We need a rotary feedthrough for our ultra-high-vacuum chambers: a flanged unit that carries continuous rotation through the wall to shutters, sample stages and transfer rollers. Users currently lose days to leaks and contamination, so this is a premium product and reliability comes before cost. Plan on 300 a year.

It bolts to a CF40 port (ISO 3669: flange 70 mm across and 12.7 thick, six 6.7 holes on 58.7, knife edge on 41.9). The port bore is 35 mm. The M6 bolts come from the port's side, so we need spanner room for nuts on ours. Hubs at both ends are 20 mm long with an 8 mm bore and a keyway 3 wide and 1.4 deep. The motor bracket clamps a round seat 34 mm in diameter and 20 long. Keep it under 220 mm from shaft tip to shaft tip, no wider than the flange, and under 2 kg.

It has to turn endlessly both ways, one turn out for one turn in, with no more than about a degree of lost motion. Users want 4 N m, up to 1,000 rpm and a million turns. The chamber-side hub also sees 60 N sideways and 20 N along the shaft. Chambers run at 1e-9 mbar, and we want the helium leak below 1e-10 mbar l/s. They get baked at 300 °C, with no load on the drive while hot, and sometimes get vented to 0.5 bar above atmosphere. Only clean, non-corrosive gases. Bearings on the air side should be changeable while the chamber stays pumped down.

## Design

## What the vacuum wall has to survive

The leak limit and the 300 °C bake rule out rubber and liquid seals, so the wall must be all metal. The drive must still pass 4 N m through it, endlessly.

| Way through the wall | Result at the brief's limits |
|---|---|
| Sliding or magnetic-fluid seal | Rubber or fluid faces the chamber and does not stand the bake |
| Magnetic coupling through a thin can | Torque comes only with lag: with 12 poles, full torque needs 15° against 1° allowed |
| Crank inside a closed bellows | Welded metal wall, positive drive; chosen |

The input shaft swings a closed cup round a cone. The cup is welded to a bellows, so it nods but cannot spin. Inside it, on bearings, sits the slanted crank pin of the output shaft, which follows at 1:1. The bellows takes only bearing drag as torque.

## How far to tilt the crank

Pin, cup and driven stub share one axis, which crosses the main axis midway along the bellows. The roller on the stub is centred 37.5 mm from that crossing. A small angle gives a short lever; a large one makes the cup's 45 mm rim sweep wide.

| Angle | Stub force at 4 N m | Rim to 53 mm barrel bore | Stroke across the bellows |
|---|---|---|---|
| 8° | 766 N | 2.1 mm | 6.3 mm |
| 15° | 412 N | 0.8 mm | 11.8 mm |
| 20° | 312 N | 0.1 mm | 15.7 mm |

At 8° the loaded input bearing would see about 1.4 kN, some 70% of its static rating. At 20° the rim almost touches. I take 15°: 4 N m / (37.5 × sin 15°) = 412 N.

The bellows is 45 × 32 mm with 50 folds, so each fold works about 0.24 mm a turn. That the folds stand this a million times is not shown: their stress must be worked out, and the bellows life-tested, before release. It bends in an even arc and stays about 1 mm clear of the cup's skirt.

## Following the force to the flange

- **Crank bearings**, 19 mm apart: 412 × 31.5 / 19 = 683 N, and 271 N the other way.
- **Rear output bearing**, a 6203: 1,040 N from the crank, 1,072 N with the hub's side load.
- **Front output bearing**, a 6000: 628 + 92 = 720 N.
- **Input pair**, 6000s at 15.5 mm centres: 778 and 366 N.

A standard 6000 has a static rating near 2 kN, so the worst stands at about 40%. The stainless bearings' own ratings need confirming.

The crank pin is most stressed where its 10 mm journal meets the shoulder: 412 × 35.5 / 98 mm³ = 149 MPa. Even tripled by the sharp corner, that is 447 MPa, against a yield of 725 MPa for 17-4PH in its soft H1150 temper. The 8 mm ends see 40 MPa in torsion and, from the hub's side load, 20 MPa in bending; four times both, for key seat and cross hole, combine to 288 MPa, still far below yield, and only the bending's 80 MPa reverses each turn.

Air on the bellows' mean diameter of 38.5 mm presses the cup on to the crank with 1,164 mm² × 0.101 MPa = 118 N. This runs through the crank bearings and the shaft's collar into the rear bearing and a shoulder in the body. The hub's 20 N can raise it to 138 N there. The shaft floats in the front bearing, so heat cannot jam the two against each other.

## Driving the cup without binding it

A closed round bore in the driver would need an exact throw: an angle error of 0.15° moves the roller 0.1 mm. I use a slot, open outward, whose flanks push the roller while the throw finds its own place. Its 24.03 mm width gives a 24 mm roller 0.03 mm of play, or 0.18° at the 9.7 mm lever. Being open, it also lets the driver draw straight off the roller.

## Fits that hold when hot

The crank's force turns with the shafts, so the stationary rings must be tight and the turning ones may slide. Seats in body, cup and cap are 0.015 mm under the bearings; journals are 0.005 mm under their bores.

This settles the shaft material. 17-4PH expands almost like 440C bearing steel. An austenitic shaft would grow about 0.03 mm more than a 17 mm bore during the bake and use up the clearance. The cup's 316L stub does outgrow the roller's 8 mm bore, by 0.013 mm on top of its 0.010 mm press; the roller's clearance must be checked against this before release.

The housings are austenitic and let go of the outer rings when hot: for the cup, 0.015 / (26 × 6e-6) is about 100 °C of warming. Shoulders and rings therefore trap the bearings in body and cap. If chamber pressure moves a warm cup outward, the roller's outer ring lands on the slot floor after 0.4 mm. A hollow in that floor keeps the inner ring and stub from rubbing.

## Making 300 a year

This volume does not repay forming tools, so the solid parts are cut from bar or tube.

| Piece | Material | Process | What it asks of the shape |
|---|---|---|---|
| Body | 304L | turned; holes drilled | bearing seats bored in one chucking; knife edge turned last |
| Barrel | 304 | turned from tube | a run-out groove behind each thread |
| Rear cap | 304 | turned, spanner holes milled | both bearings in one straight bore |
| Output shaft | 17-4PH | turned, crank in an angled fixture, journals ground | one solid piece |
| Input shaft | 17-4PH | turned, head milled on an angle plate | slot open to the cutter |
| Base ring, cup | 316L | turned | bellows rims 0.3 mm thick |
| Bellows | 17-4PH foil, 0.13 mm | diaphragms edge-welded | small travel per fold |
| Spacers | 304 | turned from tube | each touches only inner or only outer rings |

Bearings, roller, retaining rings, shim, wave spring and keys are bought in stainless. Vacuum bearings carry a dry film, while air-side ones have high-temperature PFPE grease. The wave spring loads the input pair with 40 N to take out end play.

Trapped gas needs a way out. A 2.5 mm vent beside the boss opens behind the shielded front bearing, the crank spacer is drilled, and each key seat has a hole beneath it.

## Putting the seal over a bent shaft

1. Weld the bellows to base ring and cup while straight; leak test and press on the roller.
2. Fit the front bearing to the body and the rear bearing to the output shaft.
3. Pass the shaft in from the air side, pressing on the rear bearing's outer ring; add crank bearings, spacer and ring.
4. Warm the cup to 150 °C and slide it over the crank bearings, so no pressing force crosses their balls.
5. Weld the base ring to the body's 0.8 mm lip between copper chills; leak test again.
6. Screw on the barrel, then the cap with its input shaft. Fit the keys.

The M54 × 1 joints are drawn to 65 N m, well above the 4 N m reaction. Four blind holes in the cap take a pin spanner.

## Against the brief

| Target | Verdict |
|---|---|
| CF40 port, 35 mm bore, nut room | Met: 30 mm boss; 11.8 mm of straight neck between its fillets |
| Hubs | Met: 24 mm proud; keys stand 1.2 mm into the 1.4 mm keyway |
| 34 × 20 bracket seat | Met: over 24 mm of straight seat |
| Under 220 mm, no wider than flange, under 2 kg | Met: 191 mm, 70 mm, about 1.5 kg |
| Endless 1:1, both ways | Met |
| Lost motion 1° | To be tested; estimate 0.8°, to be worked out again at the bearings' largest C4 clearance |
| 4 N m, 60 N, 20 N | Shafts met; stainless bearing ratings to be confirmed |
| 1,000 rpm, a million turns | Speed to be tested; a million turns missed at full torque; bellows life still open |
| 1e-9 mbar, leak limit | To be tested on each unit |
| 300 °C bake | To be tested |
| Venting to 0.5 bar over | To be tested; cup and shaft are held both ways |
| Air-side bearing change under vacuum | Met for the input pair, which draws off with cap and shaft; pulling the pressed roller off its stub is to be tested |
| 300 a year, premium cost | Suits the processes; not costed |

The main weakness is the dry film. Contact pressure at full torque is an estimated 3 GPa, so full life is likely only at part torque. Before release for a million turns at 4 N m, the vacuum bearings must be larger as well as further apart, since contact pressure falls only with the cube root of load, and must pass a life test. The model that follows does not have that change. The bearings' size and spacing have still to be worked out, together with the wider bellows and barrel that they need, and may use up the 29 mm of length in hand. The rear output bearing and the crank bearings cannot be changed on site: the base ring's weld must be cut. The lip is long enough to be welded again, but once shortened by more than 0.2 mm it needs a base ring with a shorter nose, or the nose meets the bearing. The rear key must come out before the input bearings pass over the shaft. The bracket also clamps over the input bearings, so excessive clamping can pinch their seats. The fitting sheet therefore limits its screws to 1 kN of pull across each split in the clamp: with one M5 there, 1 N m. Over the 34 × 20 mm seat that presses with 2 × 1,000 / 680 = 2.9 MPa, which closes the 26 mm bore by about 0.002 mm and, at a friction of 0.15, holds 16 N m against the 4 N m reaction. That the input shaft still turns freely at this limit is to be tested before release.

design.py (build123d, millimetres) builds the pieces and their assembly, and ends with product, the parts list, where each made piece names the folder of its shop programs. Its other words: bodies: what moves as one, the first standing still; joins: how the copies of a body hold; joints: a tree, each at 0 in the pose drawn; loops: pins that close a linkage; springs: their two ends; order: each copy with the way it comes from, and how far; show: about six seconds of the product at work; stands: false if it is held, hung or bolted down; mounted: what a wall, door or bench holds; along: threaded on before the wire is fixed; part_of: the larger machine; carries: the load of its use; yearly: how many are made in a year; spec: the ratings, loads, sizes and flows of such a product; turn: leaves its place by turning; tolerances: datums, sizes and fits that matter, by piece.

FILE: design.py
"""Bellows-sealed rotary feedthrough on a CF40 flange.

The input shaft swings a closed cup round a cone; the cup, welded to a bellows, cranks the output shaft at 1:1.
Pieces lie along z, which runs from the flange's face toward the air side.
"""
from math import cos, radians, sin, tan

from build123d import *


EDGE, LEAD = 0.3, 0.5

# Flange: CF40 to ISO 3669, for a CF40 copper gasket and six M6 bolts from the port's side, with nuts behind
FLANGE_D, FLANGE_T = 70, 12.7
BOLTS, BOLT_CIRCLE, BOLT_HOLE = 6, 58.7, 6.7
RECESS_D, FLOOR_Z = 48.3, 1.2
WALL_R = 0.5  # the tool's radius at the foot of the recess wall
KNIFE_D, KNIFE_Z, KNIFE_FLANK, KNIFE_BACK = 41.9, 0.65, 20, 30
WALL_Z = KNIFE_Z + (RECESS_D - KNIFE_D) / 2 * tan(radians(KNIFE_FLANK))
FLOOR_D = KNIFE_D - 2 * (FLOOR_Z - KNIFE_Z) * tan(radians(KNIFE_BACK))

# Outside
BOSS_D, BOSS_Z, ROOT_R, FRONT_Z = 30, -11, 1, -8
VENT_D, VENT_CIRCLE, VENT_ANGLE = 2.5, 34.5, 150
NECK_D, CONE_Z, RIM_Z = 44, 26, 31
BARREL_D, BARREL_Z, CAP_Z, SEAM = 58, 31.5, 98, 0.15
TAPER_D, CAP_BACK_Z = 53, 106  # the cap's flat back
TAIL_D, TAIL_Z = 34, 132

# Shaft ends with 60 degree centres, and keys 3 x 3 (DIN 6885 A, one size over its table): a hub needs a keyway 3 wide and 1.4 deep
END_D, END_PROUD, END_CHAMFER, STEP_R, CENTRE_D = 8, 24, 1, 0.8, 3
KEY_W, KEY_L, KEY_DEPTH, KEY_SETBACK, KEY_ANGLE = 3, 18, 1.8, 3, 60
KEY_SEAT_W = KEY_W - 0.02  # P9
KEY_HOLE_D = 2  # vents the seat, and takes a punch to lift the key
CENTRE_DEPTH = CENTRE_D / 2 / tan(radians(30))
OUT_TIP_Z, IN_TIP_Z = BOSS_Z - END_PROUD, TAIL_Z + END_PROUD
OUT_KEY_Z, IN_KEY_Z = OUT_TIP_Z + KEY_SETBACK + KEY_L / 2, IN_TIP_Z - KEY_SETBACK - KEY_L / 2

# Ball bearings: bore, outside, width
B6000, B6203 = (10, 26, 8), (17, 40, 12)
LR608, TYRE = (8, 24, 7), 1  # a track roller, whose outer ring is thicker by the tyre
MAIN_W, REAR_W, STUB_W = B6000[2], B6203[2], LR608[2]
# The crank's force turns with the shafts, so the rings that stand still are tight (N6, m5) and those that turn slide on (g5)
SEAT_TIGHT, STUB_TIGHT, SLIP = 0.015, 0.01, 0.005
SEAT_D, REAR_SEAT_D, STUB_D = B6000[1] - SEAT_TIGHT, B6203[1] - SEAT_TIGHT, LR608[0] + STUB_TIGHT
SEAT_LIMITS = {SEAT_D: [-0.009, 0.005], REAR_SEAT_D: [-0.013, 0.003]}  # N6, the smaller seat a micron wider in its band for the lathe
JOURNAL_D, REAR_D = B6000[0] - SLIP, B6203[0] - SLIP
JOURNAL_LEAD = 0.15
SHOULDER_D, THROAT_D = 12.5, 23.5  # each bears on one ring only

# Retaining rings: groove diameter, thickness, band, lug, plier hole
RING_26 = 27.2, 1.2, 2.8, 3.8, 2  # DIN 472
RING_10 = 9.6, 1, 1.8, 3.3, 1.5  # DIN 471
RING_17 = 16.2, 1, 2.3, 3.8, 1.7  # DIN 471
BORE_GROOVE_W, SHAFT_GROOVE_W, RING_ANGLE = 1.3, 1.1, -10

# Barrel joints: a register and an M54 x 1 thread at each end, drawn to 65 N m with anti-seize paste
THREAD_D, PITCH, THREAD_LEAD = 54, 1, 0.8
REGISTER_D, REGISTER_PLAY, REGISTER_L = 55, 0.08, 2
RELIEF_W, SPIGOT_L = 1.5, 8
RELIEF_D = THREAD_D - 2 * THREAD_LEAD
BARREL_BORE, RUN_OUT_D, RUN_OUT_W = 53, 54.4, 2

# Inside of the body and its weld lip
ROOM_D, ROOM_Z, ROOM_LEAD = 35, 3, 3
GALLERY_D, GALLERY_Z, GALLERY_W = 38, 7, 3
LIP_D, LIP_T, LIP_H = 51, 0.8, 2.5  # the thin lip keeps weld heat from the bearing, and is long enough to be cut back at an overhaul
LIP_BORE = LIP_D - 2 * LIP_T
LIP_Z = BARREL_Z + SPIGOT_L
BODY_END_Z = LIP_Z + LIP_H
REAR_Z = 29.3
COLLAR_Z = REAR_Z + REAR_W

# Bellows, and the thin rims of base ring and cup that its end diaphragms are welded to, edge to edge
BELLOWS_OD, BELLOWS_ID, HALF_SPAN = 45, 32, 15
RIM_T, RIM_ROOT_D, RIM_LAND_D, RIM_RELIEF, RELIEF_R = 0.3, 43, 41.5, 0.5, 0.2
BASE_BORE, BASE_H, NOSE_D, NOSE_L = 36, 2, LIP_BORE - 0.1, 0.5

# Crank and cup; a place ending in _S runs along the crank's axis from the pivot, mid-way in the bellows
CRANK_ANGLE = 15
PIVOT_Z = BODY_END_Z + BASE_H + HALF_SPAN
CRANK = Pos(0, 0, PIVOT_Z) * Rot(0, CRANK_ANGLE, 0)
BELLOWS_L = 2 * HALF_SPAN * cos(radians(CRANK_ANGLE / 2))
ARM_D, WAIST_Z, WAIST_L = 22, 3, 8
JOURNAL_END_Z = FRONT_Z + MAIN_W + LEAD  # the shaft floats in the front bearing; the rear one takes the air's thrust
PIN_S, CRANK_SPACER_L, SPACER_BORE, SPACER_VENT_D = 2, 11, 10.1, 1.5
CRANK_RING_S = PIN_S + 2 * MAIN_W + CRANK_SPACER_L
PIN_END_S = CRANK_RING_S + 1.9
SKIRT_D, CUP_D, CUP_FLANGE_T, STUB_SHOULDER_D = 28.4, 31, 2.5, 11
CUP_FLOOR_S = PIN_END_S + 0.6  # clear of the pin when the air presses the cup home on narrow bearings
CUP_END_S = CUP_FLOOR_S + 2
STUB_S = CUP_END_S + 0.5
STUB_END_S = STUB_S + STUB_W

# Driver head and input bearings
HEAD_D, HEAD_BACK_Z, HEAD_CHAMFER, HUB_D, HUB_Z = 38, 102.5, 1, 22, 104.3
BEVEL_S, SLOT_FLOOR_S = STUB_S + 0.5, STUB_END_S + 0.4
SLOT_W, SLOT_PLAY = LR608[1] + 0.03, 0.5  # open outward: no error of throw binds the roller, and the cap draws straight off
# Pressure in the chamber lands the roller's outer ring on the slot's floor; a hollow in it frees the stub and the inner ring
HOLLOW_W, HOLLOW_DEPTH = 18, 0.5
CAP_BORE, CAP_FLOOR_D, CAP_FLOOR_Z = 47, 36, 103.5
INPUT_Z, INPUT_SPACER_L, SPACER_D = 105, 7.5, 25.9
TAIL_RING_Z = INPUT_Z + 2 * MAIN_W + INPUT_SPACER_L
# The wave spring draws the inner rings together against the spaced outer rings, so its force goes through the balls of both
WAVE_OD, WAVE_ID, WAVE_T, WAVE_GAP, WAVE_PRESS, WAVES = 15, 10.3, 0.25, 0.45, 0.15, 3
SHIM_OD, SHIM_ID, SHIM_T = 16, 10.1, 0.5  # its thickness is chosen to set the wave spring
IN_RING_Z = TAIL_RING_Z + WAVE_GAP + SHIM_T
SPANNER_HOLES, SPANNER_D, SPANNER_DEPTH, SPANNER_CIRCLE = 4, 4, 3.5, 46  # blind, for a pin spanner

OUT_STEP_Z = FRONT_Z - LEAD
IN_STEP_Z, IN_STEP_R = TAIL_Z + 1, 0.4  # a hub stops on this step, clear of the cap


def turned(*corners, mode=Mode.ADD):
    """Revolves a half section, given as (diameter, z) corners, about z."""
    with BuildSketch(Plane.XZ) as section:
        Polygon(*[(d / 2, z) for d, z in corners], align=None)
    revolve(section.sketch, Axis.Z, mode=mode)


def band(outside, bore, z, width, mode=Mode.ADD):
    turned((bore, z), (outside, z), (outside, z + width), (bore, z + width), mode=mode)


def rims(part, *places):
    """The circular edges at (diameter, z)."""
    return [edge for edge in part.edges().filter_by(GeomType.CIRCLE) for d, z in places
            if abs(2 * edge.radius - d) < 0.01 and (edge.arc_center - Vector(0, 0, z)).length < 0.01]


def spigot(z, way):
    """Corners of the register, relief and thread that run from a shoulder at z."""
    register, relief_end = REGISTER_D - REGISTER_PLAY, REGISTER_L + RELIEF_W
    steps = [(register, 0), (register, REGISTER_L), (RELIEF_D, REGISTER_L), (RELIEF_D, relief_end),
             (THREAD_D, relief_end + THREAD_LEAD), (THREAD_D, SPIGOT_L - THREAD_LEAD), (RELIEF_D, SPIGOT_L)]
    return [(d, z + way * length) for d, length in steps]


def weld_rim(z, way):
    """Corners of a bellows rim whose face lies at z: from the relief that frees the folds, round the thin edge, to its root."""
    steps = [(RIM_LAND_D, RIM_RELIEF), (RIM_LAND_D, 0), (BELLOWS_OD, 0), (BELLOWS_OD, RIM_T), (RIM_ROOT_D, RIM_T)]
    return [(d, z + way * depth) for d, depth in steps]


def shaft_end(tip_z, key_z):
    """Centre hole, key seat and the hole under it."""
    inward = 1 if key_z > tip_z else -1
    turned((0, tip_z), (CENTRE_D, tip_z), (0, tip_z + inward * CENTRE_DEPTH), mode=Mode.SUBTRACT)
    floor = Plane(Pos(0, 0, key_z) * Plane.YZ.rotated((0, 0, KEY_ANGLE)).location).offset(END_D / 2 - KEY_DEPTH)
    with BuildSketch(floor) as seat:
        SlotOverall(KEY_L, KEY_SEAT_W, rotation=90)
    extrude(seat.sketch, KEY_W, mode=Mode.SUBTRACT)
    with Locations(floor):
        Hole(KEY_HOLE_D / 2, END_D)


def make_body():
    with BuildPart() as body:
        turned((SEAT_D, BOSS_Z), (BOSS_D, BOSS_Z), (BOSS_D, FLOOR_Z),
               (FLOOR_D, FLOOR_Z), (KNIFE_D, KNIFE_Z), (RECESS_D, WALL_Z), (RECESS_D, 0),
               (FLANGE_D, 0), (FLANGE_D, FLANGE_T), (NECK_D, FLANGE_T), (NECK_D, CONE_Z),
               (BARREL_D, RIM_Z), (BARREL_D, BARREL_Z), *spigot(BARREL_Z, 1),
               (LIP_D, LIP_Z), (LIP_D, BODY_END_Z), (LIP_BORE, BODY_END_Z), (LIP_BORE, LIP_Z),
               (REAR_SEAT_D, LIP_Z), (REAR_SEAT_D, REAR_Z), (ROOM_D, REAR_Z), (ROOM_D, ROOM_Z + ROOM_LEAD), (SEAT_D, ROOM_Z))
        fillet(rims(body, (BOSS_D, FLOOR_Z), (NECK_D, FLANGE_T), (NECK_D, CONE_Z)), ROOT_R)
        fillet(rims(body, (RECESS_D, WALL_Z)), WALL_R)
        chamfer(rims(body, (BOSS_D, BOSS_Z)), LEAD)
        chamfer(rims(body, (SEAT_D, BOSS_Z), (REAR_SEAT_D, LIP_Z), (FLANGE_D, 0), (FLANGE_D, FLANGE_T)), EDGE)
        band(RING_26[0], 0, FRONT_Z, -BORE_GROOVE_W, Mode.SUBTRACT)
        band(RING_26[0], 0, FRONT_Z + MAIN_W, BORE_GROOVE_W, Mode.SUBTRACT)
        # the vent pumps the inside out through a gallery behind the front bearing
        band(GALLERY_D, 0, GALLERY_Z, GALLERY_W, Mode.SUBTRACT)
        with Locations(-Plane.XY):
            with PolarLocations(VENT_CIRCLE / 2, 1, -VENT_ANGLE):
                Hole(VENT_D / 2, GALLERY_Z + 1)
            with PolarLocations(BOLT_CIRCLE / 2, BOLTS):
                CounterSinkHole(BOLT_HOLE / 2, BOLT_HOLE / 2 + EDGE, FLANGE_T + 1, 90)
    return body.part


def make_barrel():
    mouth = [(BARREL_D, 0), (REGISTER_D, 0), (REGISTER_D, REGISTER_L + LEAD), (THREAD_D, REGISTER_L + 2 * LEAD),
             (THREAD_D, SPIGOT_L), (RUN_OUT_D, SPIGOT_L), (RUN_OUT_D, SPIGOT_L + RUN_OUT_W), (BARREL_BORE, SPIGOT_L + RUN_OUT_W)]
    with BuildPart() as barrel:
        turned(*[(d, BARREL_Z + z) for d, z in mouth], *[(d, CAP_Z - z) for d, z in reversed(mouth)])
        chamfer(rims(barrel, *[(d, z) for d in (BARREL_D, REGISTER_D) for z in (BARREL_Z, CAP_Z)]), SEAM)
    return barrel.part


def make_rear_cap():
    with BuildPart() as cap:
        turned((SEAT_D, TAIL_Z), (TAIL_D, TAIL_Z), (TAIL_D, CAP_BACK_Z), (TAPER_D, CAP_BACK_Z), (BARREL_D, CAP_Z),
               *spigot(CAP_Z, -1), (CAP_BORE, CAP_Z - SPIGOT_L), (CAP_BORE, CAP_Z), (CAP_FLOOR_D, CAP_FLOOR_Z),
               (THROAT_D, CAP_FLOOR_Z), (THROAT_D, INPUT_Z), (SEAT_D, INPUT_Z))
        fillet(rims(cap, (TAIL_D, CAP_BACK_Z)), ROOT_R)
        chamfer(rims(cap, (TAIL_D, TAIL_Z), (SEAT_D, TAIL_Z), (CAP_BORE, CAP_Z - SPIGOT_L)), EDGE)
        band(RING_26[0], 0, TAIL_RING_Z, BORE_GROOVE_W, Mode.SUBTRACT)
        with Locations((0, 0, CAP_BACK_Z)), PolarLocations(SPANNER_CIRCLE / 2, SPANNER_HOLES):
            Hole(SPANNER_D / 2, SPANNER_DEPTH)
    return cap.part


def make_output_shaft():
    """Shaft and slanted crank pin, cut from one bar."""
    with BuildPart() as pin:
        turned((0, -1), (SHOULDER_D, -1), (SHOULDER_D, PIN_S), (JOURNAL_D, PIN_S), (JOURNAL_D, PIN_END_S), (0, PIN_END_S))
        chamfer(rims(pin, (JOURNAL_D, PIN_END_S)), JOURNAL_LEAD)
        band(SHOULDER_D, RING_10[0], CRANK_RING_S, SHAFT_GROOVE_W, Mode.SUBTRACT)
    with BuildPart() as shaft:
        turned((0, OUT_TIP_Z), (END_D, OUT_TIP_Z), (END_D, OUT_STEP_Z), (JOURNAL_D, OUT_STEP_Z),
               (JOURNAL_D, JOURNAL_END_Z), (SHOULDER_D, JOURNAL_END_Z), (SHOULDER_D, WAIST_Z), (REAR_D, WAIST_Z + WAIST_L),
               (REAR_D, COLLAR_Z), (ARM_D, COLLAR_Z), (ARM_D, PIVOT_Z + HALF_SPAN), (0, PIVOT_Z + HALF_SPAN))
        fillet(rims(shaft, (END_D, OUT_STEP_Z)), STEP_R)
        chamfer(rims(shaft, (END_D, OUT_TIP_Z)), END_CHAMFER)
        chamfer(rims(shaft, (JOURNAL_D, OUT_STEP_Z)), JOURNAL_LEAD)
        band(ARM_D, RING_17[0], REAR_Z, -SHAFT_GROOVE_W, Mode.SUBTRACT)
        shaft_end(OUT_TIP_Z, OUT_KEY_Z)
        split(bisect_by=Plane(CRANK), keep=Keep.BOTTOM)
        add(CRANK * pin.part)
    return shaft.part


def make_input_shaft():
    """Shaft with the driver head, whose bevel and slot lie on the crank's axis."""
    bevel = Plane(CRANK).offset(BEVEL_S)
    with BuildPart() as shaft:
        turned((0, PIVOT_Z), (HEAD_D, PIVOT_Z), (HEAD_D, HEAD_BACK_Z), (HUB_D, HEAD_BACK_Z), (HUB_D, HUB_Z),
               (SHOULDER_D, HUB_Z), (SHOULDER_D, INPUT_Z), (JOURNAL_D, INPUT_Z), (JOURNAL_D, IN_STEP_Z),
               (END_D, IN_STEP_Z), (END_D, IN_TIP_Z), (0, IN_TIP_Z))
        fillet(rims(shaft, (END_D, IN_STEP_Z), (SHOULDER_D, HUB_Z), (HUB_D, HEAD_BACK_Z)), IN_STEP_R)
        chamfer(rims(shaft, (END_D, IN_TIP_Z)), END_CHAMFER)
        chamfer(rims(shaft, (JOURNAL_D, IN_STEP_Z)), JOURNAL_LEAD)
        chamfer(rims(shaft, (HEAD_D, HEAD_BACK_Z)), HEAD_CHAMFER)
        band(SHOULDER_D, RING_10[0], IN_RING_Z + RING_10[1], -SHAFT_GROOVE_W, Mode.SUBTRACT)
        shaft_end(IN_TIP_Z, IN_KEY_Z)
        split(bisect_by=bevel, keep=Keep.TOP)
        for width, floor_s in (SLOT_W, SLOT_FLOOR_S), (HOLLOW_W, SLOT_FLOOR_S + HOLLOW_DEPTH):
            with BuildSketch(bevel), Locations((HEAD_D / 2 - SLOT_PLAY, 0)):
                SlotCenterToCenter(HEAD_D, width)
            extrude(amount=floor_s - BEVEL_S, mode=Mode.SUBTRACT)
    return shaft.part


def make_base_ring():
    """Its nose centres it in the body and shuts the rear bearing in; its lip is welded to the body's."""
    with BuildPart() as ring:
        turned((BASE_BORE, -NOSE_L), (BASE_BORE, BASE_H - RIM_RELIEF), *weld_rim(BASE_H, -1),
               (RIM_ROOT_D, LIP_T), (LIP_D, LIP_T), (LIP_D, 0), (NOSE_D, 0), (NOSE_D, -NOSE_L))
        fillet(rims(ring, (RIM_LAND_D, BASE_H - RIM_RELIEF)), RELIEF_R)
    return ring.part


def make_bellows():
    # Edge-welded from foil. It bends in an even arc and meets both rims square, all round, a millimetre clear of the cup's skirt;
    with BuildPart() as bellows:
        band(BELLOWS_OD, BELLOWS_ID, 0, BELLOWS_L)
    return bellows.part


def make_cup():
    """The closed end of the vacuum wall: crank bearings inside, stub bearing outside."""
    flange_s = HALF_SPAN + CUP_FLANGE_T
    with BuildPart() as cup:
        turned((SEAT_D, PIN_S), (SKIRT_D, PIN_S), (SKIRT_D, HALF_SPAN + RIM_RELIEF), *weld_rim(HALF_SPAN, 1),
               (RIM_ROOT_D, flange_s), (CUP_D, flange_s), (CUP_D, CUP_END_S), (STUB_SHOULDER_D, CUP_END_S),
               (STUB_SHOULDER_D, STUB_S), (STUB_D, STUB_S), (STUB_D, STUB_END_S), (0, STUB_END_S), (0, CUP_FLOOR_S),
               (THROAT_D, CUP_FLOOR_S), (THROAT_D, CRANK_RING_S), (SEAT_D, CRANK_RING_S))
        fillet(rims(cup, *[(d, HALF_SPAN + RIM_RELIEF) for d in (SKIRT_D, RIM_LAND_D)]), RELIEF_R)
        chamfer(rims(cup, (SEAT_D, PIN_S), (STUB_D, STUB_END_S), (CUP_D, CUP_END_S)), EDGE)
    return cup.part


def make_crank_spacer():
    with BuildPart() as spacer:
        band(SHOULDER_D, SPACER_BORE, 0, CRANK_SPACER_L)
        with Locations(Plane((SHOULDER_D / 2, 0, CRANK_SPACER_L / 2), z_dir=(1, 0, 0))):
            Hole(SPACER_VENT_D / 2, SHOULDER_D / 2)
    return spacer.part


def make_input_spacer():
    with BuildPart() as spacer:
        band(SPACER_D, THROAT_D, 0, INPUT_SPACER_L)
    return spacer.part


def make_shim():
    with BuildPart() as shim:
        band(SHIM_OD, SHIM_ID, 0, SHIM_T)
    return shim.part


def make_wave_spring():
    rise = WAVE_GAP + WAVE_PRESS - WAVE_T
    edges = [Edge.make_spline([(d / 2 * cos(radians(a)), d / 2 * sin(radians(a)), rise * sin(radians(WAVES * a / 2)) ** 2)
                               for a in range(0, 360, 15)], periodic=True) for d in (WAVE_ID, WAVE_OD)]
    return Solid.extrude(Face.make_surface_from_curves(*edges), (0, 0, WAVE_T))


def make_bearing(bore, outside, width, shields=True, tyre=0):
    """The inner ring, and the outer ring with its shields or, where gas must pass, its bare balls."""
    section = outside - 2 * tyre - bore
    land, shield, ball = bore + 0.3 * section, bore + 0.8 * section, 0.3 * section
    with BuildPart() as inner:
        band(land, bore, 0, width)
        chamfer(rims(inner, (bore, 0), (bore, width)), EDGE)
    with BuildPart() as outer:
        band(outside, shield, 0, width)
        chamfer(rims(outer, (outside, 0), (outside, width)), EDGE)
        if shields:
            band(shield, land + 0.1, EDGE, width - 2 * EDGE)
        else:
            with Locations((0, 0, width / 2)), PolarLocations((land + 0.1 + ball) / 2, 8):
                Sphere(ball / 2, rotation=(0, 90, 0))
    return inner.part, outer.part


def make_retaining_ring(groove, thick, width, lug, hole, in_bore=False):
    way, r = -1 if in_bore else 1, groove / 2
    eye_r = r + way * lug / 2
    with BuildPart() as ring:
        with BuildSketch():
            seat = Circle(r, mode=Mode.PRIVATE)
            free = Pos(-way * width / 4, 0) * Circle(r + way * width * 0.75, mode=Mode.PRIVATE)
            add(seat - free if in_bore else free - seat)
            with Locations(*[Vector(eye_r, side * lug * 0.75).normalized() * (eye_r + way * 0.05) for side in (1, -1)]):
                Circle(lug / 2)
                Circle(hole / 2, mode=Mode.SUBTRACT)
            with Locations((r, 0)):
                Rectangle(3 * lug, lug * 0.6, mode=Mode.SUBTRACT)
        extrude(amount=thick)
    return ring.part


def make_key():
    with BuildPart() as key:
        with BuildSketch(Plane.YZ):
            SlotOverall(KEY_L, KEY_W, rotation=90)
        extrude(amount=KEY_W)
    return key.part


AXIS_Z = FLANGE_D / 2
MAIN = Plane((0, 0, AXIS_Z), x_dir=(0, 0, 1), z_dir=(1, 0, 0)).location


def at(z, turn=0):
    return MAIN * Pos(0, 0, z) * Rot(0, 0, turn)


def on_crank(s):
    return MAIN * CRANK * Pos(0, 0, s)


if __name__ == "__main__":
    main_inner, main_outer = make_bearing(*B6000)
    crank_inner, crank_outer = make_bearing(*B6000, shields=False)
    rear_inner, rear_outer = make_bearing(*B6203, shields=False)
    stub_inner, stub_outer = make_bearing(*LR608, tyre=TYRE)
    bore_ring, shaft_ring, key = make_retaining_ring(*RING_26, in_bore=True), make_retaining_ring(*RING_10), make_key()
    crank_places = [on_crank(PIN_S), on_crank(CRANK_RING_S - MAIN_W)]
    input_places = [at(INPUT_Z), at(TAIL_RING_Z - MAIN_W)]
    assembly = Compound(children=[
        MAIN * make_body(),  # Body-1
        MAIN * make_barrel(),  # Barrel-1
        MAIN * make_rear_cap(),  # Rear cap-1
        MAIN * make_output_shaft(),  # Output shaft-1
        MAIN * make_input_shaft(),  # Input shaft-1
        at(BODY_END_Z) * make_base_ring(),  # Base ring-1
        at(PIVOT_Z - HALF_SPAN) * Rot(0, CRANK_ANGLE / 2, 0) * make_bellows(),  # Bellows-1
        on_crank(0) * make_cup(),  # Cup-1
        at(FRONT_Z) * main_inner,  # Front bearing inner-1
        at(FRONT_Z) * main_outer,  # Front bearing outer-1
        at(REAR_Z) * rear_inner,  # Rear bearing inner-1
        at(REAR_Z) * rear_outer,  # Rear bearing outer-1
        *[place * crank_inner for place in crank_places],  # Crank bearing inner
        *[place * crank_outer for place in crank_places],  # Crank bearing outer
        on_crank(STUB_S) * stub_inner,  # Stub bearing inner-1
        on_crank(STUB_S) * stub_outer,  # Stub bearing outer-1
        *[place * main_inner for place in input_places],  # Input bearing inner
        *[place * main_outer for place in input_places],  # Input bearing outer
        on_crank(PIN_S + MAIN_W) * make_crank_spacer(),  # Crank spacer-1
        at(INPUT_Z + MAIN_W) * make_input_spacer(),  # Input spacer-1
        at(TAIL_RING_Z) * make_wave_spring(),  # Wave spring-1
        at(TAIL_RING_Z + WAVE_GAP) * make_shim(),  # Shim-1
        at(FRONT_Z - RING_26[1], RING_ANGLE) * bore_ring,  # Bore ring-1
        at(FRONT_Z + MAIN_W) * bore_ring,  # Bore ring-2
        at(TAIL_RING_Z) * bore_ring,  # Bore ring-3
        at(REAR_Z - RING_17[1]) * make_retaining_ring(*RING_17),  # Large shaft ring-1
        on_crank(CRANK_RING_S) * shaft_ring,  # Shaft ring-1
        at(IN_RING_Z) * shaft_ring,  # Shaft ring-2
        *[at(z, KEY_ANGLE) * Pos(END_D / 2 - KEY_DEPTH, 0, 0) * key for z in (OUT_KEY_Z, IN_KEY_Z)],  # Key
    ])

AHEAD, BACK = [1, 0, 0], [-1, 0, 0]
SWING = CRANK_ANGLE + 0.5
SLANT = [cos(radians(CRANK_ANGLE)), 0, sin(radians(CRANK_ANGLE))]
DRY, GREASED = "degreased, WS2 dry film for UHV", "PFPE grease for 300 C"
BEARINGS = {"Front": ("BEARING 6000 ZZ", DRY), "Rear": ("BEARING 6203 open", DRY), "Crank": ("BEARING 6000 open", DRY),
            "Stub": ("track roller LR608 ZZ, 8 x 24 x 7, crowned", GREASED), "Input": ("BEARING 6000 ZZ", GREASED)}


def made(folder, grade, *threads):
    return {"folder": folder, "material": f"stainless steel {grade}", "finish": "stainless steel", "threads": threads}


def bought(name, **more):
    return {"bought": name, "material": "stainless steel", "finish": "stainless steel", **more}


def thread(male, z, way):
    return {"male": male, "d": THREAD_D, "pitch": PITCH,
            "from": [0, 0, z + way * (REGISTER_L + RELIEF_W)], "to": [0, 0, z + way * SPIGOT_L]}


def seat(d, z):
    return {"at": [0, 0, z], "d": d, "size": SEAT_LIMITS[d]}


def bearing(name, n=1):
    return [f"{name} bearing inner-{n}", f"{name} bearing outer-{n}"]


def put(copies, way, travel):
    return {"put": copies, "from": way, "travel": travel}


product = {
    "name": "CF40 rotary feedthrough, bellows sealed",
    "yearly": 300,
    "part_of": "vacuum chamber",
    "stands": False,
    "mounted": ["Body-1"],
    "pieces": {
        "Body": made("body", "304L", thread(True, BARREL_Z, 1)),
        "Barrel": made("barrel", "304", thread(False, BARREL_Z, 1), thread(False, CAP_Z, -1)),
        "Rear cap": made("rear_cap", "304", thread(True, CAP_Z, -1)),
        "Output shaft": made("output_shaft", "17-4PH"),
        "Input shaft": made("input_shaft", "17-4PH"),
        "Base ring": made("base_ring", "316L"),
        "Bellows": made("bellows", "17-4PH"),
        "Cup": made("cup", "316L"),
        "Crank spacer": made("crank_spacer", "304"),
        "Input spacer": made("input_spacer", "304"),
        **{f"{name} bearing {ring}": bought(f"{kind}, C4, stainless 440C stabilised for 300 C, {lubricant}")
           for name, (kind, lubricant) in BEARINGS.items() for ring in ("inner", "outer")},
        "Shim": bought("shim ring DIN 988 10 x 16 x 0.5, stainless"),
        "Wave spring": bought("wave spring for a shaft of 10, stainless 17-7PH, 0.25 thick, 0.8 high when free, 40 N at 0.45", flexible=True),
        "Bore ring": bought("retaining ring DIN 472 26 x 1.2, stainless", flexible=True),
        "Large shaft ring": bought("retaining ring DIN 471 17 x 1, stainless", flexible=True),
        "Shaft ring": bought("retaining ring DIN 471 10 x 1, stainless", flexible=True),
        "Key": bought("parallel key DIN 6885 A 3 x 3 x 18, stainless"),
    },
    "tolerances": {
        "Body": {"features": [seat(SEAT_D, FRONT_Z + MAIN_W / 2), seat(REAR_SEAT_D, REAR_Z + REAR_W / 2)]},
        "Cup": {"features": [seat(SEAT_D, PIN_S + MAIN_W / 2)]},
        "Rear cap": {"features": [seat(SEAT_D, INPUT_Z + MAIN_W / 2)]},
    },
    "bodies": {
        "frame": ["Body-1"],
        "input": ["Input shaft-1", "Key-2", "Shaft ring-2", "Shim-1", "Wave spring-1",
                  "Input bearing inner-1", "Input bearing inner-2", "Stub bearing outer-1"],
        "cup": ["Cup-1", "Stub bearing inner-1", "Crank bearing outer-1", "Crank bearing outer-2"],
        "output": ["Output shaft-1", "Key-1", "Crank spacer-1", "Shaft ring-1", "Large shaft ring-1", "Front bearing inner-1",
                   "Rear bearing inner-1", "Crank bearing inner-1", "Crank bearing inner-2"],
    },
    "joins": [
        ["Bellows-1", "Base ring-1", "weld"], ["Base ring-1", "Body-1", "weld"],
        # the keys have a transition fit, and the hubs that go over them shut them in
        ["Key-1", "Output shaft-1", "press"], ["Key-2", "Input shaft-1", "press"],
        *[[ring, "Body-1", "press"] for ring in ("Front bearing outer-1", "Rear bearing outer-1")],
        *[[ring, "Cup-1", "press"] for ring in ("Crank bearing outer-1", "Crank bearing outer-2", "Stub bearing inner-1")],
        *[[ring, "Rear cap-1", "press"] for ring in ("Input bearing outer-1", "Input bearing outer-2")],
        # the rings are sprung into their grooves with pliers
        ["Bore ring-1", "Body-1", "snap"], ["Bore ring-2", "Body-1", "snap"], ["Bore ring-3", "Rear cap-1", "snap"],
        ["Large shaft ring-1", "Output shaft-1", "snap"], ["Shaft ring-1", "Output shaft-1", "snap"], ["Shaft ring-2", "Input shaft-1", "snap"],
    ],
    "joints": [
        {"name": "input", "type": "hinge", "on": "frame", "moves": "input", "at": [INPUT_Z + MAIN_W, 0, AXIS_Z], "axis": AHEAD},
        # there is no ball: the crank leads the cup round the pivot, and the bellows keeps it from spinning
        {"name": "wobble", "type": "ball", "on": "frame", "moves": "cup", "at": on_crank(0).position, "axis": SLANT,
         "range": {"tilt": [-SWING, SWING], "lean": [-CRANK_ANGLE - SWING, SWING - CRANK_ANGLE], "turn": [-1, 1]}},
        {"name": "output", "type": "hinge", "on": "frame", "moves": "output", "at": [REAR_Z + REAR_W / 2, 0, AXIS_Z], "axis": AHEAD},
    ],
    "loops": [{"between": ["input", "cup"], "type": "slot", "at": on_crank(STUB_S + STUB_W / 2).position, "axis": SLANT,
               "along": [-SLANT[2], 0, SLANT[0]]},
              {"between": ["cup", "output"], "at": on_crank(CRANK_RING_S - MAIN_W / 2).position, "axis": SLANT}],
    "springs": [{"copy": "Bellows-1", "from": ["frame", at(PIVOT_Z - HALF_SPAN).position], "to": ["cup", on_crank(HALF_SPAN).position]}],
    "order": [
        # the seal is welded straight and leak tested, and takes its bend only as it goes over the crank
        {"group": "seal", "steps": [
            {"put": ["Base ring-1"]}, put(["Bellows-1"], AHEAD, 20), put(["Cup-1"], SLANT, 20), put(bearing("Stub"), SLANT, 10)]},
        {"group": "shaft", "steps": [{"put": ["Output shaft-1"]}, put(bearing("Rear"), BACK, 80), put(["Large shaft ring-1"], BACK, 70)]},
        {"group": "cap", "steps": [
            {"put": ["Rear cap-1"]},
            put(bearing("Input"), AHEAD, 30), put(["Input spacer-1"], AHEAD, 25), put(bearing("Input", 2), AHEAD, 15),
            put(["Bore ring-3"], AHEAD, 10), put(["Input shaft-1"], BACK, 70),
            put(["Wave spring-1"], AHEAD, 30), put(["Shim-1"], AHEAD, 30), put(["Shaft ring-2"], AHEAD, 30)]},
        {"put": ["Body-1"]},
        put(["Bore ring-2"], BACK, 15), put(bearing("Front"), BACK, 15), put(["Bore ring-1"], BACK, 10),
        # a sleeve over the crank presses on the rear bearing's outer ring
        put(["@shaft"], AHEAD, 80),
        put(bearing("Crank"), SLANT, 30), put(["Crank spacer-1"], SLANT, 25), put(bearing("Crank", 2), SLANT, 15),
        put(["Shaft ring-1"], SLANT, 10),
        # the cup, warmed to 150 C, slides over the crank bearings and shrinks on, so no force crosses their balls
        {"put": ["@seal"], "path": [[(CRANK_RING_S - PIN_S + EDGE) * part for part in SLANT], [25, 0, 3.3]]},
        # barrel and cap are screwed home over the last of their way
        put(["Barrel-1"], AHEAD, 75), put(["@cap"], AHEAD, 20),
        put(["Key-1", "Key-2"], [0, -sin(radians(KEY_ANGLE)), cos(radians(KEY_ANGLE))], 10),
    ],
    "show": [{"move": {"input": 720}, "seconds": 4, "steady": True},
             {"move": {"input": 360}, "seconds": 2}],
    "carries": [{"on": ["Output shaft-1"], "newtons": 60}],
    "spec": {
        "mates": [["Body-1", "CF40 flange", [0, 0, AXIS_Z], BACK],
                  *[[shaft, "shaft end 8 with key 3 x 3, for a hub keyway 3 x 1.4"] for shaft in ("Output shaft-1", "Input shaft-1")]],
        "vacuum": ["Body-1", "Base ring-1", "Bellows-1", "Cup-1", "Output shaft-1", "Crank spacer-1", "Key-1",
                   *bearing("Front"), *bearing("Rear"), *bearing("Crank"), *bearing("Crank", 2),
                   "Bore ring-1", "Bore ring-2", "Large shaft ring-1", "Shaft ring-1"],
        "mbar": 1e-9, "bar": 0.5, "bake_c": 300, "rpm": 1000, "grams": 1500,
        "size": [IN_TIP_Z - OUT_TIP_Z, FLANGE_D, FLANGE_D],
        "work": [{"drive": "input", "by": "motor", "out": "output", "travel": 360, "newtons": 4000, "rated": 4200}],
        "loads": [{"joint": "input", "newton_metres": 4},
                  {"on": "Output shaft-1", "newtons": 60, "way": [0, 0, -1], "at": [OUT_KEY_Z, 0, AXIS_Z]},
                  {"on": "Output shaft-1", "newtons": 20, "way": BACK, "at": [OUT_TIP_Z, 0, AXIS_Z]},
                  {"in": "Cup-1", "bar": 1}],
    },
}
